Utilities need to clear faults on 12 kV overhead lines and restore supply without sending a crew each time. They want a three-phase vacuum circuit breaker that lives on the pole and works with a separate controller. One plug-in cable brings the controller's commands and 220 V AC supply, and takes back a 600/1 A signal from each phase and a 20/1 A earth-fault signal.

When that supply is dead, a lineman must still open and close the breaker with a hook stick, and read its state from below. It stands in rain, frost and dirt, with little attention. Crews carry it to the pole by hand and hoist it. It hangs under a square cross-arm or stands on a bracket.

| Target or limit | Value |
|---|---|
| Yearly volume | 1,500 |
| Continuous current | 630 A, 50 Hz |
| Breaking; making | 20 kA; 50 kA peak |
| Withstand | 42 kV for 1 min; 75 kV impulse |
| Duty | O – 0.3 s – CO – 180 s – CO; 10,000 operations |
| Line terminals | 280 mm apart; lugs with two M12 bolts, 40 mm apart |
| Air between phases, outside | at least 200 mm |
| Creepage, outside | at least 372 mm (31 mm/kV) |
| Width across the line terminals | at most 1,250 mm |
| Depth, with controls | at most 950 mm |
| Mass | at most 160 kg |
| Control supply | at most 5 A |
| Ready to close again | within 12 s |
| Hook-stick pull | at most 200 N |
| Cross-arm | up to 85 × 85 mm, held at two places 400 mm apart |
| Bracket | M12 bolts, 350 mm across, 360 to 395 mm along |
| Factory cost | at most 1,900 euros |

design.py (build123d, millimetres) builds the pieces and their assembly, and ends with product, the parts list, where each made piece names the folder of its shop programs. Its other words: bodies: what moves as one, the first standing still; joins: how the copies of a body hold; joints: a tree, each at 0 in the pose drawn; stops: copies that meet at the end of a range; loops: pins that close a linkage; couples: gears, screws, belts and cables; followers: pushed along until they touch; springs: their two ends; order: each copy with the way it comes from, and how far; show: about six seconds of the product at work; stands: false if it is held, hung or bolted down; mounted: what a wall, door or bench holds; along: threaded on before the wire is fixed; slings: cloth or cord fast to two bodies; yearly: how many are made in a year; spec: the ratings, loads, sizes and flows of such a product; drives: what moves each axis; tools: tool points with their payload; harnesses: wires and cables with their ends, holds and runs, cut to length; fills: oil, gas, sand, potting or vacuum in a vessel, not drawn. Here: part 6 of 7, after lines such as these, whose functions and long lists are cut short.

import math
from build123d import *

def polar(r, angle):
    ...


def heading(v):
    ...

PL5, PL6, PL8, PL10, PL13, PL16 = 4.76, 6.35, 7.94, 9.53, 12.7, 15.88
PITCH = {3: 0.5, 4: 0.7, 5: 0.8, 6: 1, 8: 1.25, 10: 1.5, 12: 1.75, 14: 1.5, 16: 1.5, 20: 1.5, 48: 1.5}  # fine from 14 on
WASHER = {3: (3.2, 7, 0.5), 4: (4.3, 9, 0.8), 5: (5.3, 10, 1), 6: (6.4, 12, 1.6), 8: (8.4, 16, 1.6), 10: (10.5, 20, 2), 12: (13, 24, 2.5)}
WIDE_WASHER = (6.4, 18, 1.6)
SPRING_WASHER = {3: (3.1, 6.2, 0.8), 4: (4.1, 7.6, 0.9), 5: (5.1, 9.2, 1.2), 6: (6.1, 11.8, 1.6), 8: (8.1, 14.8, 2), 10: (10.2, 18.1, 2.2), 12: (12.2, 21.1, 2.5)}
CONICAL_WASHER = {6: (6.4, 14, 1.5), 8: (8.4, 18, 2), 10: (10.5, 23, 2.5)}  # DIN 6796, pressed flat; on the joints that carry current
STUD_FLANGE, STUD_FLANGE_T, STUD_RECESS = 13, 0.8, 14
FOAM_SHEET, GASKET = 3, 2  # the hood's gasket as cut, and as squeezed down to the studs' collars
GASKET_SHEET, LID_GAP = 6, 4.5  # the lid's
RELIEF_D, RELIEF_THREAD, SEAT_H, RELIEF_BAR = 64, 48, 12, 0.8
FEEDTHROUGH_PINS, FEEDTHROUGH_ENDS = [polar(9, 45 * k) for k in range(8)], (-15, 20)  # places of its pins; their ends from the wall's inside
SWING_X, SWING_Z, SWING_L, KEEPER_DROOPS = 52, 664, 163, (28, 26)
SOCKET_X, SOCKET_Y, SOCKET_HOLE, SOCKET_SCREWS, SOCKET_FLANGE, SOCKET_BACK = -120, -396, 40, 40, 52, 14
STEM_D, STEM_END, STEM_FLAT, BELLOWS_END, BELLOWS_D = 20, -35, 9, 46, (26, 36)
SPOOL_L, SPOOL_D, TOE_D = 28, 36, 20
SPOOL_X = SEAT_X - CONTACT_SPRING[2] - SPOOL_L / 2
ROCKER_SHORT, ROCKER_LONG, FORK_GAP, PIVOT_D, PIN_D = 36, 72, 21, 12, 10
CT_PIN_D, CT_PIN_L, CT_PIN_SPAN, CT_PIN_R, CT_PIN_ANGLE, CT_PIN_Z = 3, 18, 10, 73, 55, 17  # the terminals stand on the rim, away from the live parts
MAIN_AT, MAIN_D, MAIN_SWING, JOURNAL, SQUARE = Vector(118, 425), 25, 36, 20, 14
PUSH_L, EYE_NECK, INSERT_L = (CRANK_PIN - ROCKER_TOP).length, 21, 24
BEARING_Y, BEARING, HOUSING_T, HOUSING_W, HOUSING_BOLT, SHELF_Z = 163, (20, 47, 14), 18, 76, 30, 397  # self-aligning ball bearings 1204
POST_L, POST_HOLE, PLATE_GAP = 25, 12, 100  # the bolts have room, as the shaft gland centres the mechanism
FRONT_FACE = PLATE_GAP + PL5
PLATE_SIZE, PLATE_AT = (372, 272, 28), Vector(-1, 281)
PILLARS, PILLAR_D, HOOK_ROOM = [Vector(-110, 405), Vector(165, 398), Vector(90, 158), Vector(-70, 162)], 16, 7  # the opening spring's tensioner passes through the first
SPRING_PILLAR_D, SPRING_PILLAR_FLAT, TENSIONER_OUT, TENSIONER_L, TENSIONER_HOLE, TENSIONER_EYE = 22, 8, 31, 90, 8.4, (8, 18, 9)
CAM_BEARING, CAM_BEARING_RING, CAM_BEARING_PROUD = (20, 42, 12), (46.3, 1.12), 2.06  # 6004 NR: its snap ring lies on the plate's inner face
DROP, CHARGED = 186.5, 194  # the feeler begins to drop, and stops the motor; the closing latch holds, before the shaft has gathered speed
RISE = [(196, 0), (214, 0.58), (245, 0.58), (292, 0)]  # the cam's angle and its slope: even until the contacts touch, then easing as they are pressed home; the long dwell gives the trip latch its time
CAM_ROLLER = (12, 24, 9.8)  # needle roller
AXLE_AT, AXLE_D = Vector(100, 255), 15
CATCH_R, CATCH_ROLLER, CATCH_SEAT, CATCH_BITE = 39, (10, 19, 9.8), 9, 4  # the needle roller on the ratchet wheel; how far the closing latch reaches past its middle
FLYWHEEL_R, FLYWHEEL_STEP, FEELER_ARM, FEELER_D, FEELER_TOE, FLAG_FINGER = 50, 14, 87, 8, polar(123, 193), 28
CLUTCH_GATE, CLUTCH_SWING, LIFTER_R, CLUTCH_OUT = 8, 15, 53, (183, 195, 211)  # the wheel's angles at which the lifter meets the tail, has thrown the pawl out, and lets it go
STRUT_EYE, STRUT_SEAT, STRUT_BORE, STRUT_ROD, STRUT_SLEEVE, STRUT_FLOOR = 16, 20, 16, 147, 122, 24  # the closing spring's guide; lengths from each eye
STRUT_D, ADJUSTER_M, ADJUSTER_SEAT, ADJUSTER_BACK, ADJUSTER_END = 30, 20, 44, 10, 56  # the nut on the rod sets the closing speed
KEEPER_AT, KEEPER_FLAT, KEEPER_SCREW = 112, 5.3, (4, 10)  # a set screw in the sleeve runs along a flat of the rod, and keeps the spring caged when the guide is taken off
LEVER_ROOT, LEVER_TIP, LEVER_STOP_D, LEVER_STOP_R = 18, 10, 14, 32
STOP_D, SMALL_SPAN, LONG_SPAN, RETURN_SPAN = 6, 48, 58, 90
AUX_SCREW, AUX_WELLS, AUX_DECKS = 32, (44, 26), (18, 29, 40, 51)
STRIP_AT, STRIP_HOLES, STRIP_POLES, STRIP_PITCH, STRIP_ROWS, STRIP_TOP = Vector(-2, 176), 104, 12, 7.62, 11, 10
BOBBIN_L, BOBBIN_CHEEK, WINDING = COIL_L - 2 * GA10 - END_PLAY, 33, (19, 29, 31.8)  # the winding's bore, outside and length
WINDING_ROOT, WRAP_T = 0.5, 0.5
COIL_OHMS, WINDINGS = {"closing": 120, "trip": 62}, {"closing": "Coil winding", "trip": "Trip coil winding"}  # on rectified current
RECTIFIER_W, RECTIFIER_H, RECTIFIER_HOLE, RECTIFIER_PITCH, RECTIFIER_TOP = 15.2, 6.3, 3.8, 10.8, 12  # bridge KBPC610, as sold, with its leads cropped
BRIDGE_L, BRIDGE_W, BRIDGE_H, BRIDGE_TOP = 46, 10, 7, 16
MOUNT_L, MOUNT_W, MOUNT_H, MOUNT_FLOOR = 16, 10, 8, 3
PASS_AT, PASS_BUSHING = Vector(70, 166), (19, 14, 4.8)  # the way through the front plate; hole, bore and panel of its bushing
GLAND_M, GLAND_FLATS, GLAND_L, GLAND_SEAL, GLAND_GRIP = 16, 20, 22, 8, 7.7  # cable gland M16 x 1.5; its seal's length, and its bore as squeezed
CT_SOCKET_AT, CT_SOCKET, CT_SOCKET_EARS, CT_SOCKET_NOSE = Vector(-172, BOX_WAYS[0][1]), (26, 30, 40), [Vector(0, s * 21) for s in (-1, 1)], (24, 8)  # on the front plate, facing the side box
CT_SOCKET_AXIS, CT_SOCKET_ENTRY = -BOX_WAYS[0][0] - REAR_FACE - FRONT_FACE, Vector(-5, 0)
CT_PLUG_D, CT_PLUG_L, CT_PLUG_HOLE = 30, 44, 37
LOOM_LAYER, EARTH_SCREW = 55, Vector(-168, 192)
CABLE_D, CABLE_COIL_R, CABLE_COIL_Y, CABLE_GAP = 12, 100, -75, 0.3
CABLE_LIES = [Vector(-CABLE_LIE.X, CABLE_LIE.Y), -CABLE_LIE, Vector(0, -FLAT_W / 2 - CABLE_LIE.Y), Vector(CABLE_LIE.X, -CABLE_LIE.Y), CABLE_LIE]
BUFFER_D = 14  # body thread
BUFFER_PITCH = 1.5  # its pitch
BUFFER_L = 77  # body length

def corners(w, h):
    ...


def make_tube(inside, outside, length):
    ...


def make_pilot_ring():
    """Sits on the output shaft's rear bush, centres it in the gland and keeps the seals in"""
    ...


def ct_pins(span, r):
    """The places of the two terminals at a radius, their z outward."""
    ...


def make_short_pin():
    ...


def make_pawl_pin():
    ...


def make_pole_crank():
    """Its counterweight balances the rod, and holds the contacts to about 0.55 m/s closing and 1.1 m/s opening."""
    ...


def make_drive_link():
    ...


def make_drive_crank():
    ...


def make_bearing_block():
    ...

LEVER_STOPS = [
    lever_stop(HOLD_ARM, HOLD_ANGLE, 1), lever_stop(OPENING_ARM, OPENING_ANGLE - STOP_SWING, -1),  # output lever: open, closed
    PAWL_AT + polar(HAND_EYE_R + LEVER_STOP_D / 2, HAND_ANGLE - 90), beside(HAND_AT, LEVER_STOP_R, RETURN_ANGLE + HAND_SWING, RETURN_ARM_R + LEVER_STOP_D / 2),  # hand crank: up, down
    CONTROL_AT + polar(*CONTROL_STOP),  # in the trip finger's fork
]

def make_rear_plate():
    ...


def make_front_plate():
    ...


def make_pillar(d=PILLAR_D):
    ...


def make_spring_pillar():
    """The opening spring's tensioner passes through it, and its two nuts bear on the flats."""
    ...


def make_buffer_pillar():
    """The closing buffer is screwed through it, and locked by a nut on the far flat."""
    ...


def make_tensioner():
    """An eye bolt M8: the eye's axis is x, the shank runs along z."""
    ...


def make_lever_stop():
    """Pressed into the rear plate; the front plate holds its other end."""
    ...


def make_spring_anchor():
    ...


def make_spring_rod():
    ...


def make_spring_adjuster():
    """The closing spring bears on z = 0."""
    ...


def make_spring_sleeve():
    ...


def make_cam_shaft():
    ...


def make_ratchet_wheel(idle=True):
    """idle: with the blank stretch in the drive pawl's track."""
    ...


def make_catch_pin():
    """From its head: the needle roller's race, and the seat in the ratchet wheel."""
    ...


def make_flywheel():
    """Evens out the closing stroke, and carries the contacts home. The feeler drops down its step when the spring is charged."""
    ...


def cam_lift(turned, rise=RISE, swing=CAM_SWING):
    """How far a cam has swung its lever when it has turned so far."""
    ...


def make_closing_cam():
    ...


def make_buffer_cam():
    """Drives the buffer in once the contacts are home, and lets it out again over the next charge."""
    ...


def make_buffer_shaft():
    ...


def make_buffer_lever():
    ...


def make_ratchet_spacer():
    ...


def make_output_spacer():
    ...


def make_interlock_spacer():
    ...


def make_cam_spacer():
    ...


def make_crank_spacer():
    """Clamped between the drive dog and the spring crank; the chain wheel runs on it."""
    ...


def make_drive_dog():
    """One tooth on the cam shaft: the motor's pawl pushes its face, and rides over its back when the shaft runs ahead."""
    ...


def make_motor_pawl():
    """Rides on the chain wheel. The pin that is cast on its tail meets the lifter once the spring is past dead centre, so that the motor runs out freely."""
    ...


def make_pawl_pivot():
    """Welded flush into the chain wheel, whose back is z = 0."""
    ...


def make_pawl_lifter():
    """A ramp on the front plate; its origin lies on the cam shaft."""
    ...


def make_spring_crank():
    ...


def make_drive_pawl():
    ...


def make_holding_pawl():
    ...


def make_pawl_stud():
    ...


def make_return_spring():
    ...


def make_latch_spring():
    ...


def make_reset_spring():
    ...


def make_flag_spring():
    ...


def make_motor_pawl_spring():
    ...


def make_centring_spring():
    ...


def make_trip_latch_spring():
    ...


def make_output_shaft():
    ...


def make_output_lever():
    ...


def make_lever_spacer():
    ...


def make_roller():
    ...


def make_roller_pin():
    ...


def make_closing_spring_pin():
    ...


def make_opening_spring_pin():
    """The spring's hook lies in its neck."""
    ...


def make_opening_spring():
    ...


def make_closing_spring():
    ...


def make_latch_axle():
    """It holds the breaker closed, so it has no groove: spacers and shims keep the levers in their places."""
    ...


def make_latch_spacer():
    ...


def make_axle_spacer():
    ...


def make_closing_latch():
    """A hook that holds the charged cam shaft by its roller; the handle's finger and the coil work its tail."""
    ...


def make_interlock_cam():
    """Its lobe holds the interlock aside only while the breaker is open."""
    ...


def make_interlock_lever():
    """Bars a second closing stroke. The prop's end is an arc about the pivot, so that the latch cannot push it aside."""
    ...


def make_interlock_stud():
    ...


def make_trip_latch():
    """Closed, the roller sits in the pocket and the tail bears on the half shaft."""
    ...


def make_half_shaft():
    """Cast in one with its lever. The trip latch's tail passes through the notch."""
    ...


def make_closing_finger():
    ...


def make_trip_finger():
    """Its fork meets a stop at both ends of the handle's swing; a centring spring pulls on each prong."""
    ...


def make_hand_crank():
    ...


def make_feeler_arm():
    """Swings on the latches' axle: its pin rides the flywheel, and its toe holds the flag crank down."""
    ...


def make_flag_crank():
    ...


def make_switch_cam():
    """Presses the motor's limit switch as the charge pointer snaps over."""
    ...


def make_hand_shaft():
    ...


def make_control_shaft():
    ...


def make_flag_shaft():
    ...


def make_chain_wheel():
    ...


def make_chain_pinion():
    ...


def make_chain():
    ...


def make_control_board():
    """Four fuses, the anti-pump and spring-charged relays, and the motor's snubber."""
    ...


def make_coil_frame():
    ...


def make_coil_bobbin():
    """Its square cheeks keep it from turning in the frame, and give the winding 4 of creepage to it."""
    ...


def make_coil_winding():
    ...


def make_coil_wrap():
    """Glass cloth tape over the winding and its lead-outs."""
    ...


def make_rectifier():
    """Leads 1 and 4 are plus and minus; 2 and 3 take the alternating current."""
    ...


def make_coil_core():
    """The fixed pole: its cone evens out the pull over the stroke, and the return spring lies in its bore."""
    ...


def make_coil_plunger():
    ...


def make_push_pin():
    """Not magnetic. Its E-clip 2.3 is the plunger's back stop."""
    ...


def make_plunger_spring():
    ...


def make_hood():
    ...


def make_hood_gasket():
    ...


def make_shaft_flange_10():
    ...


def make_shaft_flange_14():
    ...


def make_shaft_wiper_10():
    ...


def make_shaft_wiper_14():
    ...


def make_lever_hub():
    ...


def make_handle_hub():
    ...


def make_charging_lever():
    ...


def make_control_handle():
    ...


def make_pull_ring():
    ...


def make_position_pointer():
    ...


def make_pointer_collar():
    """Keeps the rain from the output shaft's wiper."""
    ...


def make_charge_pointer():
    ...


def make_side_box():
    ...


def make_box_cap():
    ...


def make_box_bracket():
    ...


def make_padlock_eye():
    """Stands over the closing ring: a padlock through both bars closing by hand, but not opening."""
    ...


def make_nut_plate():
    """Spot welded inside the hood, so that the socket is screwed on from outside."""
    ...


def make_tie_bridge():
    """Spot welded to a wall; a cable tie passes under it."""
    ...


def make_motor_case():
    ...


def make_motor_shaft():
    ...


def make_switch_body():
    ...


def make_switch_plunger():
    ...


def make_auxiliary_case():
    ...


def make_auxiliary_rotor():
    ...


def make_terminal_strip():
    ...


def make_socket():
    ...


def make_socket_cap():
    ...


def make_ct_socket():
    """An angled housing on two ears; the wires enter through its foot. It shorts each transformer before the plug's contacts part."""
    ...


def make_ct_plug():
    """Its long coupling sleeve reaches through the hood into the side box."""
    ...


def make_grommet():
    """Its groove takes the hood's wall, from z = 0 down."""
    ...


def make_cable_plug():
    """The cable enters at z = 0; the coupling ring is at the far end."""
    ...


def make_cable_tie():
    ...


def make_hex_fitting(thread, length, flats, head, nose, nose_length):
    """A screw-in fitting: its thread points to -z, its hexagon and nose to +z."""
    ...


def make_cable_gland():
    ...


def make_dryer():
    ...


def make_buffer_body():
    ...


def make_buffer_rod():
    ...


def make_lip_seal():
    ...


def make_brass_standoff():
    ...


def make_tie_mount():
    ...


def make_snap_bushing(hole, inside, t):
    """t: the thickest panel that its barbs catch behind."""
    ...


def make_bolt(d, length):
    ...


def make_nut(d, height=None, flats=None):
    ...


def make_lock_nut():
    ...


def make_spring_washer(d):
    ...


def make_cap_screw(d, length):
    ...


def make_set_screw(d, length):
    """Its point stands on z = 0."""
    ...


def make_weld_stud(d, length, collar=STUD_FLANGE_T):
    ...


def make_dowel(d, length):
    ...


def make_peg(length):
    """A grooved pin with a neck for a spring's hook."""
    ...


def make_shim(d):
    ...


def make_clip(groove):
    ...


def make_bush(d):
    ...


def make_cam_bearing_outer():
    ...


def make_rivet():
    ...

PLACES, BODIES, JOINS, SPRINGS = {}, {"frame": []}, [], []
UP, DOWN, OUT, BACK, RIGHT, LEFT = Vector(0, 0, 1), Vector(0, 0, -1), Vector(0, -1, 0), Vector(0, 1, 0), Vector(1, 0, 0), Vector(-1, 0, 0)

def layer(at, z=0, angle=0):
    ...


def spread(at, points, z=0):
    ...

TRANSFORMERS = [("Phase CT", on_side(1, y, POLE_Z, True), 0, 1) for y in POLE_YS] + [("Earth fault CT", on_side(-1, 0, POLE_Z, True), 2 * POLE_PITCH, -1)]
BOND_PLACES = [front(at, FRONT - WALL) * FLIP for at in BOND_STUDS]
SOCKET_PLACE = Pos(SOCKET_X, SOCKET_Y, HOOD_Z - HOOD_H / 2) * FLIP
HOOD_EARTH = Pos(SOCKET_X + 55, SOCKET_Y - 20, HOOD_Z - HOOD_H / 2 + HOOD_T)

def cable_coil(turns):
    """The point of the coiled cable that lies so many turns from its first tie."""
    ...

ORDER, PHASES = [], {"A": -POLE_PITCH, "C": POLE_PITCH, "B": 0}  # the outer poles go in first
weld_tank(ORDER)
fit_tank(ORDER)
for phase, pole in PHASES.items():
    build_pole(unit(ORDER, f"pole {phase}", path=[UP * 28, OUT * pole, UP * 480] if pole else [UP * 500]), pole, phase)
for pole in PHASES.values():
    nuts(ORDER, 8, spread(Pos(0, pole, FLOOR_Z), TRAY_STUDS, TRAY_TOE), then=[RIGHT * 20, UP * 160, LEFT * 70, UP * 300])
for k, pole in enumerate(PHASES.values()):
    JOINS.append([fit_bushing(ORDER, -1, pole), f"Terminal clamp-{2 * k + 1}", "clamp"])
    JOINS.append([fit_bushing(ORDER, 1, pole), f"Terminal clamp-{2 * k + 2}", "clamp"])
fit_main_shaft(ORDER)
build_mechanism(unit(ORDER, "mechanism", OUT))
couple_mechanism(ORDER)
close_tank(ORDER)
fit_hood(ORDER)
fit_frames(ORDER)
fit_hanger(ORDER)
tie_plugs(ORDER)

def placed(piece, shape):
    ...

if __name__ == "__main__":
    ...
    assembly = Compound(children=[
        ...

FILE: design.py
        *placed("Pole crank", make_pole_crank()),  # Pole crank
        *placed("Bearing block", make_bearing_block()),  # Bearing block
        *placed("Drive crank", make_drive_crank()),  # Drive crank
        *placed("Drive link", make_drive_link()),  # Drive link
        *placed("Short pin", make_short_pin()),  # Short pin
        *placed("Bearing inner ring", make_tube(BEARING[0], 29, BEARING[2])),  # Bearing inner ring
        *placed("Bearing outer ring", make_tube(29.1, *BEARING[1:])),  # Bearing outer ring
        *placed("Buffer body", make_buffer_body()),  # Buffer body
        *placed("Buffer rod", make_buffer_rod()),  # Buffer rod
        *placed("Buffer nut", make_nut(14, 7)),  # Buffer nut
        *placed("Shaft seal", make_lip_seal()),  # Shaft seal
        *placed("Bursting disc", make_hex_fitting(48, 11, 55, 8, 44, 2)),  # Bursting disc
        *placed("Fill valve", make_hex_fitting(14, 10, 19, 6, 16, 8)),  # Fill valve
        *placed("Dryer", make_dryer()),  # Dryer
        *placed("Rear plate", make_rear_plate()),  # Rear plate
        *placed("Front plate", make_front_plate()),  # Front plate
        *placed("Pilot ring", make_pilot_ring()),  # Pilot ring
        *placed("Pillar", make_pillar()),  # Pillar
        *placed("Spring pillar", make_spring_pillar()),  # Spring pillar
        *placed("Tensioner", make_tensioner()),  # Tensioner
        *placed("Lever stop", make_lever_stop()),  # Lever stop
        *placed("Spring anchor", make_spring_anchor()),  # Spring anchor
        *placed("Cam shaft", make_cam_shaft()),  # Cam shaft
        *placed("Cam bearing inner ring", make_tube(CAM_BEARING[0], 28, CAM_BEARING[2])),  # Cam bearing inner ring
        *placed("Cam bearing outer ring", make_cam_bearing_outer()),  # Cam bearing outer ring
        *placed("Ratchet wheel", make_ratchet_wheel()),  # Ratchet wheel
        *placed("Catch pin", make_catch_pin()),  # Catch pin
        *placed("Catch roller", make_tube(*CATCH_ROLLER)),  # Catch roller
        *placed("Closing cam", make_closing_cam()),  # Closing cam
        *placed("Flywheel", make_flywheel()),  # Flywheel
        *placed("Buffer cam", make_buffer_cam()),  # Buffer cam
        *placed("Buffer shaft", make_buffer_shaft()),  # Buffer shaft
        *placed("Buffer lever", make_buffer_lever()),  # Buffer lever
        *placed("Buffer pillar", make_buffer_pillar()),  # Buffer pillar
        *placed("Ratchet spacer", make_ratchet_spacer()),  # Ratchet spacer
        *placed("Cam spacer", make_cam_spacer()),  # Cam spacer
        *placed("Crank spacer", make_crank_spacer()),  # Crank spacer
        *placed("Spring crank", make_spring_crank()),  # Spring crank
        *placed("Closing spring pin", make_closing_spring_pin()),  # Closing spring pin
        *placed("Closing spring", make_closing_spring()),  # Closing spring
        *placed("Spring sleeve", make_spring_sleeve()),  # Spring sleeve
        *placed("Spring rod", make_spring_rod()),  # Spring rod
        *placed("Spring adjuster", make_spring_adjuster()),  # Spring adjuster
        *placed("Chain wheel", make_chain_wheel()),  # Chain wheel
        *placed("Drive dog", make_drive_dog()),  # Drive dog
        *placed("Motor pawl", make_motor_pawl()),  # Motor pawl
        *placed("Pawl pivot", make_pawl_pivot()),  # Pawl pivot
        *placed("Pawl lifter", make_pawl_lifter()),  # Pawl lifter
        *placed("Motor pawl spring", make_motor_pawl_spring()),  # Motor pawl spring
        *placed("Chain pinion", make_chain_pinion()),  # Chain pinion
        *placed("Chain", make_chain()),  # Chain
        *placed("Hand shaft", make_hand_shaft()),  # Hand shaft
        *placed("Hand crank", make_hand_crank()),  # Hand crank
        *placed("Drive pawl", make_drive_pawl()),  # Drive pawl
        *placed("Pawl pin", make_pawl_pin()),  # Pawl pin
        *placed("Holding pawl", make_holding_pawl()),  # Holding pawl
        *placed("Pawl stud", make_pawl_stud()),  # Pawl stud
        *placed("Return spring", make_return_spring()),  # Return spring
        *placed("Latch spring", make_latch_spring()),  # Latch spring
        *placed("Reset spring", make_reset_spring()),  # Reset spring
        *placed("Flag spring", make_flag_spring()),  # Flag spring
        *placed("Trip latch spring", make_trip_latch_spring()),  # Trip latch spring
        *placed("Centring spring", make_centring_spring()),  # Centring spring
        *placed("Output shaft", make_output_shaft()),  # Output shaft
        *placed("Output lever", make_output_lever()),  # Output lever
        *placed("Output spacer", make_output_spacer()),  # Output spacer
        *placed("Lever spacer", make_lever_spacer()),  # Lever spacer
        *placed("Roller", make_roller()),  # Roller
        *placed("Cam roller", make_tube(*CAM_ROLLER)),  # Cam roller
        *placed("Roller pin", make_roller_pin()),  # Roller pin
        *placed("Opening spring pin", make_opening_spring_pin()),  # Opening spring pin
        *placed("Opening spring", make_opening_spring()),  # Opening spring
        *placed("Latch axle", make_latch_axle()),  # Latch axle
        *placed("Latch spacer", make_latch_spacer()),  # Latch spacer
        *placed("Axle spacer", make_axle_spacer()),  # Axle spacer
        *placed("Closing latch", make_closing_latch()),  # Closing latch
        *placed("Interlock cam", make_interlock_cam()),  # Interlock cam
        *placed("Interlock spacer", make_interlock_spacer()),  # Interlock spacer
        *placed("Interlock lever", make_interlock_lever()),  # Interlock lever
        *placed("Interlock stud", make_interlock_stud()),  # Interlock stud
        *placed("Trip latch", make_trip_latch()),  # Trip latch
        *placed("Half shaft", make_half_shaft()),  # Half shaft
        *placed("Control shaft", make_control_shaft()),  # Control shaft
        *placed("Closing finger", make_closing_finger()),  # Closing finger
        *placed("Trip finger", make_trip_finger()),  # Trip finger
        *placed("Flag shaft", make_flag_shaft()),  # Flag shaft
        *placed("Feeler arm", make_feeler_arm()),  # Feeler arm
        *placed("Flag crank", make_flag_crank()),  # Flag crank
        *placed("Switch cam", make_switch_cam()),  # Switch cam
        *placed("Control board", make_control_board()),  # Control board
        *placed("Motor case", make_motor_case()),  # Motor case
        *placed("Motor shaft", make_motor_shaft()),  # Motor shaft
        *placed("Rectifier", make_rectifier()),  # Rectifier
        *placed("Coil frame", make_coil_frame()),  # Coil frame
        *placed("Coil bobbin", make_coil_bobbin()),  # Coil bobbin
        *placed("Coil winding", make_coil_winding()),  # Coil winding
        *placed("Trip coil winding", make_coil_winding()),  # Trip coil winding
        *placed("Coil wrap", make_coil_wrap()),  # Coil wrap
        *placed("Coil core", make_coil_core()),  # Coil core
        *placed("Coil plunger", make_coil_plunger()),  # Coil plunger
        *placed("Push pin", make_push_pin()),  # Push pin
        *placed("Plunger spring", make_plunger_spring()),  # Plunger spring
        *placed("Limit switch body", make_switch_body()),  # Limit switch body
        *placed("Limit switch plunger", make_switch_plunger()),  # Limit switch plunger
        *placed("Auxiliary switch case", make_auxiliary_case()),  # Auxiliary switch case
        *placed("Auxiliary switch rotor", make_auxiliary_rotor()),  # Auxiliary switch rotor
        *placed("Terminal strip", make_terminal_strip()),  # Terminal strip
        *placed("Bush 10", make_bush(10)),  # Bush 10
        *placed("Bush 14", make_bush(14)),  # Bush 14
        *placed("Bush 20", make_bush(20)),  # Bush 20
        *placed("Stop pin", make_dowel(STOP_D, 24)),  # Stop pin
        *placed("Feeler pin", make_dowel(FEELER_D, 28)),  # Feeler pin
        *placed("Spring peg 5x14", make_peg(14)),  # Spring peg 5x14
        *placed("Spring peg 5x16", make_peg(16)),  # Spring peg 5x16
        *placed("Spring peg 5x18", make_peg(18)),  # Spring peg 5x18
        *placed("Spring peg 5x25", make_peg(25)),  # Spring peg 5x25
        *placed("Spring peg 5x35", make_peg(35)),  # Spring peg 5x35
        *placed("Spring peg 5x40", make_peg(40)),  # Spring peg 5x40
        *placed("Standoff", make_brass_standoff()),  # Standoff
        *placed("Hood", make_hood()),  # Hood
        *placed("Hood gasket", make_hood_gasket()),  # Hood gasket
        *placed("Shaft flange 10", make_shaft_flange_10()),  # Shaft flange 10
        *placed("Shaft flange 14", make_shaft_flange_14()),  # Shaft flange 14
        *placed("Shaft wiper 10", make_shaft_wiper_10()),  # Shaft wiper 10
        *placed("Shaft wiper 14", make_shaft_wiper_14()),  # Shaft wiper 14
        *placed("Charging lever", make_charging_lever()),  # Charging lever
        *placed("Control handle", make_control_handle()),  # Control handle
        *placed("Lever hub", make_lever_hub()),  # Lever hub
        *placed("Handle hub", make_handle_hub()),  # Handle hub
        *placed("Pull ring", make_pull_ring()),  # Pull ring
        *placed("Pointer collar", make_pointer_collar()),  # Pointer collar
        *placed("Position pointer", make_position_pointer()),  # Position pointer
        *placed("Charge pointer", make_charge_pointer()),  # Charge pointer
        *placed("Side box", make_side_box()),  # Side box
        *placed("Box cap", make_box_cap()),  # Box cap
        *placed("Box bracket", make_box_bracket()),  # Box bracket
        *placed("Padlock eye", make_padlock_eye()),  # Padlock eye
        *placed("Nut plate", make_nut_plate()),  # Nut plate
        *placed("Tie bridge", make_tie_bridge()),  # Tie bridge
        *placed("Tie mount", make_tie_mount()),  # Tie mount
        *placed("Snap bushing 19", make_snap_bushing(*PASS_BUSHING)),  # Snap bushing 19
        *placed("Cable gland", make_cable_gland()),  # Cable gland
        *placed("Gland nut", make_nut(GLAND_M, 4, GLAND_FLATS)),  # Gland nut
        *placed("Socket", make_socket()),  # Socket
        *placed("CT socket", make_ct_socket()),  # CT socket
        *placed("CT plug", make_ct_plug()),  # CT plug
        *placed("Grommet", make_grommet()),  # Grommet
        *placed("Cable plug", make_cable_plug()),  # Cable plug
        *placed("Cable tie", make_cable_tie()),  # Cable tie
        *placed("Socket cap", make_socket_cap()),  # Socket cap
        *placed("Weld stud M4x12", make_weld_stud(4, 12)),  # Weld stud M4x12
        *placed("Weld stud M5x12", make_weld_stud(5, 12)),  # Weld stud M5x12
        *placed("Weld stud M6x16", make_weld_stud(6, 16, GASKET)),  # Weld stud M6x16
        *placed("Weld stud M6x20", make_weld_stud(6, 20)),  # Weld stud M6x20
        *placed("Weld stud M8x25", make_weld_stud(8, 25)),  # Weld stud M8x25
        *placed("Weld stud M8x35", make_weld_stud(8, 35, LID_GAP)),  # Weld stud M8x35
        *placed("Bolt M5x12", make_bolt(5, 12)),  # Bolt M5x12
        *placed("Bolt M6x12", make_bolt(6, 12)),  # Bolt M6x12
        *placed("Bolt M6x16", make_bolt(6, 16)),  # Bolt M6x16
        *placed("Bolt M8x20", make_bolt(8, 20)),  # Bolt M8x20
        *placed("Bolt M10x20", make_bolt(10, 20)),  # Bolt M10x20
        *placed("Bolt M10x30", make_bolt(10, 30)),  # Bolt M10x30
        *placed("Bolt M12x20", make_bolt(12, 20)),  # Bolt M12x20
        *placed("Screw M3x6", make_cap_screw(3, 6)),  # Screw M3x6
        *placed("Screw M3x12", make_cap_screw(3, 12)),  # Screw M3x12
        *placed("Screw M3x20", make_cap_screw(3, 20)),  # Screw M3x20
        *placed("Screw M4x8", make_cap_screw(4, 8)),  # Screw M4x8
        *placed("Screw M4x12", make_cap_screw(4, 12)),  # Screw M4x12
        *placed("Screw M6x20", make_cap_screw(6, 20)),  # Screw M6x20
        *placed("Screw M6x30", make_cap_screw(6, 30)),  # Screw M6x30
        *placed("Screw M6x35", make_cap_screw(6, 35)),  # Screw M6x35
        *placed("Screw M6x65", make_cap_screw(6, 65)),  # Screw M6x65
        *placed("Screw M8x20", make_cap_screw(8, 20)),  # Screw M8x20
        *placed("Set screw M4x10", make_set_screw(*KEEPER_SCREW)),  # Set screw M4x10
        *placed("Nut M3", make_nut(3)),  # Nut M3
        *placed("Nut M4", make_nut(4)),  # Nut M4
        *placed("Nut M5", make_nut(5)),  # Nut M5
        *placed("Nut M6", make_nut(6)),  # Nut M6
        *placed("Nut M8", make_nut(8)),  # Nut M8
        *placed("Nut M10", make_nut(10)),  # Nut M10
        *placed("Nut M12", make_nut(12)),  # Nut M12
        *placed("Thin nut M8", make_nut(8, 4)),  # Thin nut M8
        *placed("Thin nut M10", make_nut(10, 5)),  # Thin nut M10
        *placed("Thin nut M20", make_nut(20, 10, 30)),  # Thin nut M20
        *placed("Lock nut M10", make_lock_nut()),  # Lock nut M10
        *placed("Spring washer M3", make_spring_washer(3)),  # Spring washer M3
        *placed("Spring washer M4", make_spring_washer(4)),  # Spring washer M4
        *placed("Spring washer M5", make_spring_washer(5)),  # Spring washer M5
        *placed("Spring washer M6", make_spring_washer(6)),  # Spring washer M6
        *placed("Spring washer M8", make_spring_washer(8)),  # Spring washer M8
        *placed("Spring washer M10", make_spring_washer(10)),  # Spring washer M10
        *placed("Spring washer M12", make_spring_washer(12)),  # Spring washer M12
        *placed("Washer M3", make_tube(*WASHER[3])),  # Washer M3
        *placed("Washer M4", make_tube(*WASHER[4])),  # Washer M4
        *placed("Washer M5", make_tube(*WASHER[5])),  # Washer M5
        *placed("Washer M6", make_tube(*WASHER[6])),  # Washer M6
        *placed("Washer M8", make_tube(*WASHER[8])),  # Washer M8
        *placed("Washer M10", make_tube(*WASHER[10])),  # Washer M10
        *placed("Washer M12", make_tube(*WASHER[12])),  # Washer M12
        *placed("Wide washer M6", make_tube(*WIDE_WASHER)),  # Wide washer M6
        *placed("Conical washer M6", make_tube(*CONICAL_WASHER[6])),  # Conical washer M6
        *placed("Conical washer M8", make_tube(*CONICAL_WASHER[8])),  # Conical washer M8
        *placed("Conical washer M10", make_tube(*CONICAL_WASHER[10])),  # Conical washer M10
        *placed("Shim", make_shim(JOURNAL)),  # Shim
        *placed("Shim 10", make_shim(PIN_D)),  # Shim 10
        *placed("Shim 15", make_shim(AXLE_D)),  # Shim 15
        *placed("E-clip 2.3", make_clip(2.3)),  # E-clip 2.3
        *placed("E-clip 6", make_clip(6)),  # E-clip 6
        *placed("E-clip 8", make_clip(8)),  # E-clip 8
        *placed("E-clip 9", make_clip(9)),  # E-clip 9
        *placed("Rivet", make_rivet()),  # Rivet
    ])


# ---- Product

KV = 12
SS, MILD, S355, C45, ALLOY = "stainless steel 304", "mild steel S235", "structural steel S355", "steel C45", "alloy steel 42CrMo4"  # the last is bought quenched and tempered
FREE_CUTTING, SPRING, COPPER, EPOXY, EPDM, BRONZE = "free-cutting steel 11SMnPb30", "spring steel", "copper ETP", "cast epoxy", "rubber EPDM", "sintered bronze"
GREY, PALE, YELLOW, RESIN, ZINC, BLACK = "#a3adb8 paint", "#c6ced7 paint", "#f2cf45 paint", "#7c2c1e plastic", "zinc steel", "blackened steel"
MOTOR = "series-wound gear motor 220 V 53 W, 20 rpm, 14 N m"
LIMIT = "snap-action microswitch V3, plunger, 16 A 250 V, tabs 4.8"
AUXILIARY = "rotary auxiliary switch, 4 NO + 4 NC, 250 V 10 A, hollow shaft"
BUFFER = "industrial shock absorber M14 x 1.5, stroke 12, piston tube type, 31 N m"
MAIN_BEARING = "self-aligning ball bearing 1204, 20 x 47 x 14"
CAM_SHAFT_BEARING = "deep groove ball bearing 6004-2Z NR with snap ring, 20 x 42 x 12"


def thread(d, pitch, start, end, male=False):
    """start, end: points, or heights on the piece's z axis."""
    start, end = [(0, 0, p) if isinstance(p, (int, float)) else p for p in (start, end)]
    return {"male": male, "d": d, "pitch": pitch, "from": start, "to": end}


def made(folder, material, finish, *threads):
    return {"folder": folder, "material": material, "finish": finish, **({"threads": threads} if threads else {})}


def bought(name, material, finish, grams, *threads, **more):
    return {"bought": name, "material": material, "finish": finish, "grams": grams, **({"threads": threads} if threads else {}), **more}


def weld_stud(d, length, grams, collar=STUD_FLANGE_T):
    return bought(f"large-flange weld stud M{d} x {length}, flange {STUD_FLANGE} x {collar}, stainless A2", SS, "stainless steel", grams, thread(d, PITCH[d], collar + 1.2, length, True))


def spring_washer(d, grams):
    return bought(f"spring lock washer M{d}, DIN 127 B, " + " x ".join(map(str, SPRING_WASHER[d])), "steel", ZINC, grams)


def hinge(name, at, swing=None, on="frame", axis=OUT, **more):
    """About OUT, a positive angle is anticlockwise from the front."""
    return {"name": name, "type": "hinge", "on": on, "moves": name, "at": at.position, "axis": axis, **({"range": swing} if swing else {}), **more}


def slide(name, at, axis, travel, on="frame", **more):
    return {"name": name, "type": "slide", "on": on, "moves": name, "at": at.position, "axis": axis, "range": travel, **more}


def stop(joint, at, *between):
    return {"joint": joint, "at": at, "between": between}


def follower(joint, toward, *between):
    return {"joint": joint, "between": between, "toward": toward}


def move(seconds, steady=False, **joints):
    return {"move": {joint.replace("_", " "): value for joint, value in joints.items()}, "seconds": seconds, "steady": steady}


def motor_charge(start, wound):
    """The motor's pawl catches up with the dog and winds the spring over dead centre; the cam shaft falls on its latch, and the wheel runs out."""
    over = start + DROP
    return [move(0.2, True, chain_wheel=start + wound), move(0.7, True, chain_wheel=over, cam_shaft=over),
            move(0.03, True, chain_wheel=over + 4, cam_shaft=start + CHARGED), move(0.18, True, chain_wheel=start + CLUTCH_OUT[2] + 16)]


def closing_stroke(start):
    """The closing spring throws the cam round, which lifts the output lever into its latch. start: the cam shaft's angle before it was charged."""
    lift = [move(0.07, True, cam_shaft=start + a, output_shaft=round(cam_lift(a) + 0.4, 1)) for a in (205, 214, 224, 234, 245, 257, 269, 280, RISE[-1][0])]
    return [*lift, move(0.2, True, cam_shaft=start + 360), move(0.05, output_shaft=MAIN_SWING)]


POLES = [(k + 1, phase, y) for k, (phase, y) in enumerate(PHASES.items())]


# ---- Wiring

CONTROL_WIRE, CONTROL_AMPS, CT_WIRE, CT_AMPS, SERVICE_LOOP = "0.75 mm2", 3.5, "1.5 mm2 PTFE", 1, 330
CONTROL_NETS = {"L": "brown", "FUSED": "red", "CLOSE": "white", "TRIP": "orange", "N": "blue", "CHARGED": "violet", "POSITION_1": "grey", "POSITION_2": "grey"}
CT_NETS = {f"I{name}_{end}": colour if end == "S1" else "white" for name, colour in zip("ABC0", ("brown", "black", "grey", "violet")) for end in ("S1", "S2")}
SOCKET_PINS = [Vector(x, y) for x in (4, 8) for y in (-6, -2, 2, 6)]  # each cable takes one half of the insert
SOCKET_EARTH = Vector(0, -11)
# The service loop lies on the hood's floor. With the CT plug drawn in the side box, it lets the hood come off the shafts; its wires are then undone at the mechanism's strip.
LOOP_WAY = [SOCKET_PLACE.position + Vector(p) for p in ((-45, -5, 32), (-25, -36, 24), (25, -38, 32), (42, -25, 55), (12, -14, 68))]


def spot(x, z, depth):
    """A point in a layer of the mechanism."""
    return layer(Vector(x, z), depth).position


def wire_end(piece, k, by, pins, out, **more):
    """pins and out are given in the piece's coordinates."""
    place = PLACES[piece][k - 1]
    points = [at.position for at in spread(place, pins)]
    return {"on": f"{piece}-{k}", "by": by, "at": sum(points, Vector()) / len(points), "out": (place * Pos(out)).position - place.position,
            "pins": {str(n): p for n, p in enumerate(points, 1)}, **more}


def strip_row(k, side, **more):
    """The middle eight screws of a terminal strip's row."""
    return wire_end("Terminal strip", k, "ring M3", [((n - 3.5) * STRIP_PITCH, side * STRIP_ROWS / 2, STRIP_TOP) for n in range(8)], (0, side, 0), **more)


def socket_half(side, *more):
    return wire_end("Socket", 1, "solder", [(side * p.X, p.Y, -SOCKET_BACK) for p in (*SOCKET_PINS, *more)], DOWN)


def ties(piece, height, *numbers):
    places = {k: Plane(PLACES[piece][k - 1]) for k in numbers}
    return {f"t{k}": {"tie": f"{piece}-{k}", "at": at.offset(height).origin, "along": at.x_dir} for k, at in places.items()}


def gland(k):
    return {"gland": {"by": f"Cable gland-{k}", "at": (PLACES["Cable gland"][k - 1] * Pos(0, 0, GLAND_L - GLAND_SEAL / 2)).position, "along": LEFT}}

def shaft_bond(shaft, washer, stud):
    """From under a shaft's end bolt to a stud on the tank's wall."""
    return {"name": f"{shaft} bond", "after": f"Wide washer M6-{washer}",
            "ends": {"shaft": wire_end("Wide washer M6", washer, "ring M6", [(0, 0, WIDE_WASHER[2])], LEFT, row=Plane(PLACES["Wide washer M6"][washer - 1]).z_dir),
                     "wall": wire_end("Weld stud M6x16", PLACES["Weld stud M6x16"].index(stud) + 1, "ring M6", [(0, 0, GASKET)], BACK, row=BACK, after="Short pin-2")},
            "runs": [["shaft", 92, "wall"]],
            "wires": [["PE", "shaft.1", "wall.1", "2.5 mm2 flex green-yellow"]]}


def cable_turn(k):
    length = math.tau * (CABLE_COIL_R + (CABLE_LIES[k].Y + CABLE_LIES[k + 1].Y) / 2)
    return [f"t{k}", round(length), *[cable_coil(k + n / 8) for n in range(1, 8)], f"t{k + 1}"]


def pin_to_pin(nets, size, start, end, amps):
    return [[net, f"{start}.{k}", f"{end}.{k}", f"{size} {colour}", amps] for k, (net, colour) in enumerate(nets.items(), 1)]


HARNESSES = [
    {"name": "Transformers", "after": f"@transformer {len(TRANSFORMERS)}",
     "ends": {**{name: wire_end(piece + " case", k, "solder", [p.position for p in ct_pins(span, CT_PIN_R)], polar(1, CT_PIN_ANGLE), on=f"Solder pin-{pin}")
                 for name, k, pin, (piece, _, span, _) in zip(("IA", "IB", "IC", "I0"), (1, 2, 3, 1), (1, 3, 5, 7), TRANSFORMERS)},
              "wall": wire_end("Feedthrough", 1, "solder", [p + UP * FEEDTHROUGH_ENDS[1] for p in FEEDTHROUGH_PINS], UP, on="Feedthrough pin-1")},
     "holds": ties("Tie bridge", BRIDGE_H + 4.2, *range(1, 10)),
     "runs": [{"via": via, "cover": "white sleeve"} for via in (
         ["IC", 58, "t3", 133, "t2", 133, "t1", 100, "t7", 140, "t9", 85, "wall"], ["IB", 55, "t2"], ["IA", 55, "t1"], ["I0", 150, "t6", 133, "t5", 133, "t4", 148, "t8", 148, "t9"])],
     "wires": [[net, net.replace("_S", "."), f"wall.{k}", f"{CT_WIRE} {colour}", CT_AMPS] for k, (net, colour) in enumerate(CT_NETS.items(), 1)]},
    {"name": "Mechanism", "after": "Screw M3x6-4",
     "ends": {"strip": strip_row(1, 1),
              **{ref: {"board": "Control board-1", "ref": ref} for ref in ("J1", "J2", "J3")},
              "auxiliary": wire_end("Auxiliary switch case", 1, "ferrule", [(AUX_WELLS[0] / 2 - 6, s * AUX_WELLS[1] / 2, z) for z in AUX_DECKS for s in (-1, 1)], RIGHT),
              "motor": wire_end("Motor case", 1, "lead", [polar(29, -45) + DOWN * z for z in (80, 83)], polar(1, -45)),
              **{duty: wire_end(piece, 1, "lead", [(-WINDING[1] / 2 - WRAP_T - 2.5, 0, WINDING[2] / 2 + z) for z in (-1.5, 1.5)], LEFT) for duty, piece in WINDINGS.items()},
              **{f"{duty}_bridge": wire_end("Rectifier", k, "solder", [p + UP * RECTIFIER_TOP for p in corners(RECTIFIER_PITCH, RECTIFIER_PITCH)], UP) for k, duty in enumerate(("trip", "closing"), 1)},
              "common": wire_end("Limit switch body", 1, "spade 4.8", [(-9, -9, 5.15)], (0, -1, 0)),
              "limit": wire_end("Limit switch body", 1, "spade 4.8", [(15, y, 5.15) for y in (4.5, -1.5)], RIGHT)},
     "holds": {**ties("Tie mount", MOUNT_H + 4.4, 2, 3), **ties("Tie mount", MOUNT_H + 2.2, 4, 5),
               "p3": {"tie": "Pillar-2", "at": layer(PILLARS[2] + polar(PILLAR_D / 2 + 4.4, heading(PASS_AT - PILLARS[2])), LOOM_LAYER + 10).position, "along": BACK},
               "p4": {"tie": "Pillar-3", "at": layer(PILLARS[3] + polar(PILLAR_D / 2 + 2.2, 90), LOOM_LAYER - 15).position, "along": BACK},
               "y1": {"at": spot(172, 318, 138), "along": UP}, "y2": {"at": spot(45, 158, LOOM_LAYER), "along": LEFT}, "y3": {"at": spot(-20, 158, LOOM_LAYER), "along": LEFT}},
     "runs": [["strip", 65, "t2", 65, "t3", 95, "t4", 78, "t5", 41, "y1", 42, "auxiliary"], ["J1", 58, "t2"], ["J2", 70, "t3"], ["J3", 70, "y1"],
              ["t3", 110, layer(PASS_AT, FRONT_FACE + 6).position, layer(PASS_AT, PLATE_GAP - 6).position, "p3", 45, "y2", 70, "y3", 65, "p4", 80, "motor"],
              ["p3", 105, "trip_bridge", 50, "trip"], ["y2", 50, "closing_bridge", 50, "closing"], ["y3", 70, "limit"], ["y3", 70, "common"]],
     "wires": [[net, start, end, f"{CONTROL_WIRE} {CONTROL_NETS.get(net, 'black')}", CONTROL_AMPS] for net, start, end in (
         *[(net, f"strip.{k}", f"J1.{k}") for k, net in zip(range(1, 7), CONTROL_NETS)],
         ("CHARGED", "strip.6", "limit.2"), ("POSITION_1", "strip.7", "auxiliary.7"), ("POSITION_2", "strip.8", "auxiliary.8"),
         ("N", "J2.1", "trip_bridge.2"), ("TRIP_COIL", "J2.2", "trip_bridge.3"), ("TRIP_PLUS", "trip_bridge.1", "trip.1"), ("TRIP_MINUS", "trip_bridge.4", "trip.2"),
         ("N", "J2.3", "closing_bridge.2"), ("CLOSE_COIL", "J2.4", "closing_bridge.3"), ("CLOSE_PLUS", "closing_bridge.1", "closing.1"), ("CLOSE_MINUS", "closing_bridge.4", "closing.2"),
         ("N", "J2.5", "motor.1"), ("MOTOR", "J2.6", "motor.2"), ("MOTOR", "J2.7", "limit.1"), ("MOTOR_FUSED", "J2.8", "common.1"),
         *[(net, f"J3.{k}", f"auxiliary.{k}") for k, net in enumerate(("CLOSE_COIL", "CLOSE_READY", "TRIP_COIL", "TRIP_FUSED", "HOLD", "CLOSE_FUSED"), 1)])]},
    {"name": "Control tail", "after": "Screw M3x6-4",
     "ends": {"strip": strip_row(1, -1), "socket": socket_half(1, SOCKET_EARTH),
              "plate": wire_end("Front plate", 1, "ring M4", [EARTH_SCREW - PLATE_AT + UP * PL5], RIGHT, row=OUT),
              "hood": wire_end("Weld stud M6x16", PLACES["Weld stud M6x16"].index(HOOD_EARTH) + 1, "ring M6", [(0, 0, GASKET)], LEFT, row=UP, after="@hood")},  # fitted just before the hood slides on
     "holds": ties("Tie mount", MOUNT_H + 4.4, 1),
     "runs": [{"via": ["strip", 105, "t1", SERVICE_LOOP, *LOOP_WAY, "socket"], "cover": "braid"},
              ["plate", 150, spot(-110, 205, FRONT_FACE + 30), spot(-66, 196, FRONT_FACE + 24), "t1"], ["socket", 110, "hood"]],
     "wires": [*pin_to_pin(CONTROL_NETS, CONTROL_WIRE, "strip", "socket", CONTROL_AMPS), *[["PE", f"{end}.1", "socket.9", "1.5 mm2 green-yellow"] for end in ("plate", "hood")]]},
    shaft_bond("Main shaft", 1, BOND_PLACES[0]),
    shaft_bond("Output shaft", 4, BOND_PLACES[1]),
    {"name": "Transformer lead", "after": "@feedthrough",
     "ends": {"wall": wire_end("Feedthrough", 1, "solder", [p + UP * FEEDTHROUGH_ENDS[0] for p in FEEDTHROUGH_PINS], DOWN, on="Feedthrough pin-1"),
              "socket": wire_end("CT socket", 1, "solder", [CT_SOCKET_ENTRY + polar(4, 45 * k) for k in range(8)], DOWN, after="@mechanism")},
     "holds": ties("Tie bridge", BRIDGE_H + 4.2, 10, 11) | {"stop": {"tie": "Lever stop-4", "at": layer(LEVER_STOPS[3] + polar(LEVER_STOP_D / 2 + 4.4, 170), LOOM_LAYER).position, "along": OUT}},
     "runs": [{"via": ["wall", 85, "t10", 90, "t11", 130, layer(CT_SOCKET_AT + CT_SOCKET_ENTRY).position, "stop", 54, "socket"], "cover": "white sleeve"}],
     "wires": pin_to_pin(CT_NETS, CT_WIRE, "wall", "socket", CT_AMPS)},
    {"name": "Transformer link", "after": "CT plug-1",
     "ends": {"plug": wire_end("CT plug", 1, "lead", [polar(3.5, 45 * k) + UP * CT_PLUG_L for k in range(8)], UP), "strip": strip_row(2, 1)},
     "runs": [["plug", 90, "strip"]],
     "wires": pin_to_pin(CT_NETS, CT_WIRE, "plug", "strip", CT_AMPS)},
    {"name": "Transformer tail", "after": "Nut M4-2",
     "ends": {"strip": strip_row(2, -1), "socket": socket_half(-1)},
     "holds": ties("Tie bridge", BRIDGE_H + 4.2, 12) | gland(1),
     "runs": [{"via": ["strip", 85, "gland", 75, "t12", 130, "socket"], "cover": "white sleeve"}],
     "wires": pin_to_pin(CT_NETS, CT_WIRE, "strip", "socket", CT_AMPS)},
    {"name": "Control cable",
     "ends": {end: wire_end("Cable plug", k, "mould", [(0, 0, 0)], DOWN) for k, end in enumerate(("breaker", "terminal"), 1)},
     "holds": {f"t{k}": {"tie": "Carrying frame-1", "at": cable_coil(k), "along": OUT} for k in range(len(CABLE_LIES))},
     "runs": [["breaker", 108, "t0"], *map(cable_turn, range(4)), ["t4", 625, *[cable_coil(3 + n / 8) + RIGHT * 2 * CABLE_D for n in range(1, 7)], "terminal"]],
     "cables": [{"kind": "18x0.75 control cable", "d": CABLE_D, "from": "breaker", "to": "terminal", "amps": 5}]},
]

product = {
    "name": "Pole-mounted vacuum circuit breaker, 12 kV 630 A",
    "yearly": 1500,
    "pieces": {
        # Tank
        "Tank floor": made("tank_floor", SS, GREY),
        "Tank shell": made("tank_shell", SS, GREY),
        "Tank rear wall": made("tank_rear_wall", SS, GREY),
        "Rim flange": made("rim_flange", SS, GREY),
        "Foot": made("foot", SS, GREY),
        "Hanger boss": made("hanger_boss", SS, GREY),
        "Frame boss": made("frame_boss", SS, GREY),
        "Ring boss": made("ring_boss", SS, GREY),
        "Mechanism post": made("mechanism_post", SS, GREY),
        "Earth boss": made("earth_boss", SS, GREY),
        "Relief seat": made("relief_seat", SS, GREY),
        "Valve seat": made("valve_seat", SS, GREY),
        "Shaft gland": made("shaft_gland", SS, GREY),
        "Bearing shelf": made("bearing_shelf", SS, "stainless steel"),
        "Buffer shelf": made("buffer_shelf", SS, "stainless steel"),
        "Buffer gusset": made("buffer_gusset", SS, "stainless steel"),
        "End stiffener": made("end_stiffener", SS, "stainless steel"),
        "Side stiffener": made("side_stiffener", SS, "stainless steel"),
        "Lid stiffener": made("lid_stiffener", SS, "stainless steel"),
        "Lid gasket": made("lid_gasket", EPDM, "black rubber"),
        "Lid": made("lid", SS, GREY),
        "Lifting nut": made("lifting_nut", SS, GREY),
        "End strip": made("end_strip", MILD, GREY),
        "Side strip": made("side_strip", MILD, GREY),
        "Carrying frame": made("carrying_frame", MILD, GREY),
        "Frame brace": made("frame_brace", MILD, GREY),
        # Hanger
        "Hanger deck": made("hanger_deck", MILD, PALE),
        "Front hanger plate": made("front_hanger_plate", MILD, PALE),
        "Rear hanger plate": made("rear_hanger_plate", MILD, PALE),
        "Clamp saddle": made("clamp_saddle", MILD, PALE),
        "Lifting hook": made("lifting_hook", "bolt steel 23MnB4", PALE),
        "Clamp keeper": made("clamp_keeper", MILD, PALE),
        "Nameplate": made("nameplate", "aluminium 5052-H32", "black paint"),
        "Swing bolt": bought("swing bolt M12 x 163, eye 10 x 22, galvanised", "steel", PALE, 175, thread(12, 1.75, (35, 0, 0), (SWING_L, 0, 0), True)),
        # Bushings and current transformers
        "Straight conductor": made("straight_conductor", COPPER, "tin"),
        "Splayed conductor": made("splayed_conductor", COPPER, "tin"),
        "Straight core": made("straight_core", EPOXY, RESIN),
        "Splayed core": made("splayed_core", EPOXY, RESIN),
        "Straight sheds": made("straight_sheds", "silicone HTV", "#9ba3ad plastic"),
        "Splayed sheds": made("splayed_sheds", "silicone HTV", "#9ba3ad plastic"),
        "Three-lug ring": made("three_lug_ring", "aluminium A380", GREY),
        "Four-lug ring": made("four_lug_ring", "aluminium A380", GREY),
        "O-ring": {"bought": "ORING 92x4"},
        "Collar cushion": made("collar_cushion", "aramid paper", "#e6dfc4 plastic"),
        "Phase CT core": made("phase_ct_core", "grain-oriented electrical steel", "grey steel"),
        "Phase CT winding": made("phase_ct_winding", "copper winding", "copper"),
        "Phase CT case": made("phase_ct_case", EPOXY, RESIN),
        "Earth fault CT core": made("earth_fault_ct_core", "nickel-iron strip", "grey steel"),
        "Earth fault CT winding": made("earth_fault_ct_winding", "copper winding", "copper"),
        "Earth fault CT case": made("earth_fault_ct_case", EPOXY, RESIN),
        "Solder pin": bought("solder cup terminal 3 x 18, cup 2 x 5, tinned brass", "brass", "tin", 0.9),
        "Feedthrough": made("feedthrough", EPOXY, RESIN),
        "Feedthrough pin": made("feedthrough_pin", "brass C360", "tin"),
        "Feedthrough seal": {"bought": "ORING 32x3"},
        # Poles
        "Envelope": made("envelope", "ceramic Al2O3", "white plastic"),
        "End cap": made("end_cap", SS, "nickel"),
        "Arc shield": made("arc_shield", SS, "nickel"),
        "Bellows shield": made("bellows_shield", SS, "nickel"),
        "Bellows": made("bellows", "stainless steel 316L", "nickel"),
        "Getter": bought("getter ring 36 x 50 x 0.6, zirconium alloy on stainless strip", SS, "grey steel", 4),
        "Contact": made("contact", "copper-chromium contact", "copper"),
        "Mirrored contact": made("mirrored_contact", "copper-chromium contact", "copper"),
        "Fixed stem": made("fixed_stem", "copper OFHC", "copper"),
        "Moving stem": made("moving_stem", "copper OFHC", "copper", thread(10, 1.5, STEM_END, STEM_END + 18)),
        "Stem guide": made("stem_guide", "PA6-GF30", "black plastic"),
        "Insulating box": made("insulating_box", EPOXY, RESIN),
        "Terminal clamp": made("terminal_clamp", COPPER, "silver"),
        "Stem clamp": made("stem_clamp", COPPER, "silver"),
        "Flexible link": bought("flexible laminated copper connector 250 mm2, 50 foils 50 x 0.1, press-welded and silvered ends", "copper foil", "copper", 440),
        "Flexible loop": bought("flexible laminated copper connector 250 mm2, 50 foils 50 x 0.1, 135 long, press-welded and silvered ends", "copper foil", "copper", 295),
        "Stem support": made("stem_support", "aluminium 6061-T6", "aluminium"),
        "Spring stud": made("spring_stud", C45, ZINC, thread(10, 1.5, STEM_END + 3.2, STEM_END + 16, True), thread(10, 1.5, SPOOL_X - SPOOL_L / 2 - 15, SPOOL_X - SPOOL_L / 2, True)),
        "Contact spring": made("contact_spring", SPRING, BLACK),
        "Spool": made("spool", ALLOY, BLACK),
        "Rocker plate": made("rocker_plate", S355, ZINC),
        "Rocker hub": made("rocker_hub", S355, ZINC),
        "Rocker pivot": made("rocker_pivot", "pultruded GRP", "#c9c58a plastic"),
        "Insulating rod": made("insulating_rod", EPOXY, RESIN),
        "Rod insert": made("rod_insert", "brass C360", "brass", thread(10, 1.5, 0, 16)),
        "Rod eye": made("rod_eye", C45, ZINC, thread(10, 1.5, 15, EYE_NECK + 14, True)),
        "Long pin": made("long_pin", C45, BLACK),
        # Main shaft
        "Main shaft": made("main_shaft", ALLOY, ZINC),
        "Pole crank": made("pole_crank", S355, ZINC),
        "Bearing block": made("bearing_block", "aluminium 6061-T6", "aluminium"),
        "Drive crank": made("drive_crank", C45, ZINC),
        "Drive link": made("drive_link", C45, ZINC),
        "Short pin": made("short_pin", C45, BLACK),
        "Bearing inner ring": bought(MAIN_BEARING, "hardened steel", "steel", 35),
        "Bearing outer ring": bought(MAIN_BEARING, "hardened steel", "steel", 85),
        "Buffer body": bought(BUFFER, "steel", BLACK, 73, thread(BUFFER_D, BUFFER_PITCH, -3, 0.4 * BUFFER_D - BUFFER_L, True)),
        "Buffer rod": bought(BUFFER, "hardened steel", "chrome", 7.2),
        "Buffer nut": {"bought": "ISO4035 M14x1.5"},
        "Shaft seal": bought("rotary shaft seal 20 x 35 x 7, type A, nbr", "rubber", "black rubber", 10),
        "Bursting disc": bought(f"bursting disc in a screw plug M48 x 1.5, {RELIEF_BAR} bar, with seal", "stainless steel", "stainless steel", 160, thread(48, 1.5, 0, -11, True)),
        "Fill valve": bought("self-sealing gas fill valve M14 x 1.5, with seal and cap", "brass", "brass", 40, thread(14, 1.5, 0, -10, True)),
        "Dryer": bought("molecular sieve desiccant cartridge 100 x 60 x 24", "aluminium", "aluminium", 180),
        # Spring mechanism
        "Rear plate": made("rear_plate", MILD, ZINC),
        "Front plate": made("front_plate", MILD, ZINC),
        "Pilot ring": made("pilot_ring", "stainless steel 303", "stainless steel"),
        "Pillar": made("pillar", FREE_CUTTING, ZINC),
        "Spring pillar": made("spring_pillar", FREE_CUTTING, ZINC),
        "Tensioner": bought("eye bolt DIN 444 LB, M8 x 90, 8.8", "steel", ZINC, 41, thread(8, PITCH[8], 12, TENSIONER_L, True)),
        "Lever stop": made("lever_stop", C45, ZINC),
        "Spring anchor": made("spring_anchor", C45, ZINC),
        "Cam shaft": made("cam_shaft", ALLOY, BLACK),
        "Cam bearing inner ring": bought(CAM_SHAFT_BEARING, "hardened steel", "steel", 23),
        "Cam bearing outer ring": bought(CAM_SHAFT_BEARING, "hardened steel", "steel", 48),
        "Ratchet wheel": made("ratchet_wheel", ALLOY, BLACK),
        "Catch pin": made("catch_pin", ALLOY, BLACK),
        "Catch roller": bought("needle support roller RSTO 6, 10 x 19 x 9.8, without inner ring", "hardened steel", "steel", 14),
        "Closing cam": made("closing_cam", ALLOY, BLACK),
        "Flywheel": made("flywheel", MILD, ZINC),
        "Buffer cam": made("buffer_cam", ALLOY, BLACK),
        "Buffer shaft": made("buffer_shaft", S355, ZINC),
        "Buffer lever": made("buffer_lever", S355, ZINC),
        "Buffer pillar": made("buffer_pillar", FREE_CUTTING, ZINC),
        "Ratchet spacer": made("ratchet_spacer", MILD, ZINC),
        "Cam spacer": made("cam_spacer", MILD, ZINC),
        "Crank spacer": made("crank_spacer", "bronze CuSn12", "bronze"),
        "Spring crank": made("spring_crank", C45, ZINC),
        "Closing spring pin": made("closing_spring_pin", ALLOY, BLACK),
        "Closing spring": made("closing_spring", SPRING, BLACK),
        "Spring sleeve": made("spring_sleeve", C45, BLACK),
        "Spring rod": made("spring_rod", ALLOY, BLACK, thread(ADJUSTER_M, 1.5, STRUT_SEAT - 1, ADJUSTER_END, True)),
        "Spring adjuster": made("spring_adjuster", C45, BLACK, thread(ADJUSTER_M, 1.5, -ADJUSTER_BACK, 8)),
        "Chain wheel": made("chain_wheel", C45, BLACK),
        "Drive dog": made("drive_dog", ALLOY, BLACK),
        "Motor pawl": made("motor_pawl", ALLOY, BLACK),
        "Pawl pivot": made("pawl_pivot", C45, BLACK),
        "Pawl lifter": made("pawl_lifter", C45, ZINC),
        "Motor pawl spring": made("motor_pawl_spring", SPRING, ZINC),
        "Chain pinion": made("chain_pinion", C45, BLACK),
        "Chain": bought("roller chain 06B-1, simplex, 60 pitches", "steel", "grey steel", 234),
        "Hand shaft": made("hand_shaft", ALLOY, ZINC),
        "Hand crank": made("hand_crank", S355, ZINC),
        "Drive pawl": made("drive_pawl", ALLOY, BLACK),
        "Pawl pin": made("pawl_pin", C45, BLACK),
        "Holding pawl": made("holding_pawl", ALLOY, BLACK),
        "Pawl stud": made("pawl_stud", ALLOY, BLACK),
        "Return spring": made("return_spring", SPRING, ZINC),
        "Latch spring": made("latch_spring", SPRING, ZINC),
        "Reset spring": made("reset_spring", SPRING, ZINC),
        "Flag spring": made("flag_spring", SPRING, ZINC),
        "Trip latch spring": made("trip_latch_spring", SPRING, ZINC),
        "Centring spring": made("centring_spring", SPRING, ZINC),
        "Output shaft": made("output_shaft", ALLOY, BLACK),
        "Output lever": made("output_lever", C45, ZINC),
        "Output spacer": made("output_spacer", MILD, ZINC),
        "Lever spacer": made("lever_spacer", MILD, ZINC),
        "Roller": made("roller", "bearing steel 100Cr6", "steel"),
        "Cam roller": bought("needle support roller RSTO 8, 12 x 24 x 9.8, without inner ring", "hardened steel", "steel", 21),
        "Roller pin": made("roller_pin", ALLOY, BLACK),
        "Opening spring pin": made("opening_spring_pin", ALLOY, BLACK),
        "Opening spring": made("opening_spring", SPRING, BLACK),
        "Latch axle": made("latch_axle", ALLOY, BLACK),
        "Latch spacer": made("latch_spacer", MILD, ZINC),
        "Axle spacer": made("axle_spacer", MILD, ZINC),
        "Closing latch": made("closing_latch", ALLOY, BLACK),
        "Interlock cam": made("interlock_cam", C45, ZINC),
        "Interlock spacer": made("interlock_spacer", MILD, ZINC),
        "Interlock lever": made("interlock_lever", C45, ZINC),
        "Interlock stud": made("interlock_stud", ALLOY, BLACK),
        "Trip latch": made("trip_latch", ALLOY, BLACK),
        "Half shaft": made("half_shaft", ALLOY, BLACK),
        "Control shaft": made("control_shaft", ALLOY, ZINC),
        "Closing finger": made("closing_finger", S355, ZINC),
        "Trip finger": made("trip_finger", S355, ZINC),
        "Flag shaft": made("flag_shaft", S355, ZINC),
        "Feeler arm": made("feeler_arm", MILD, ZINC),
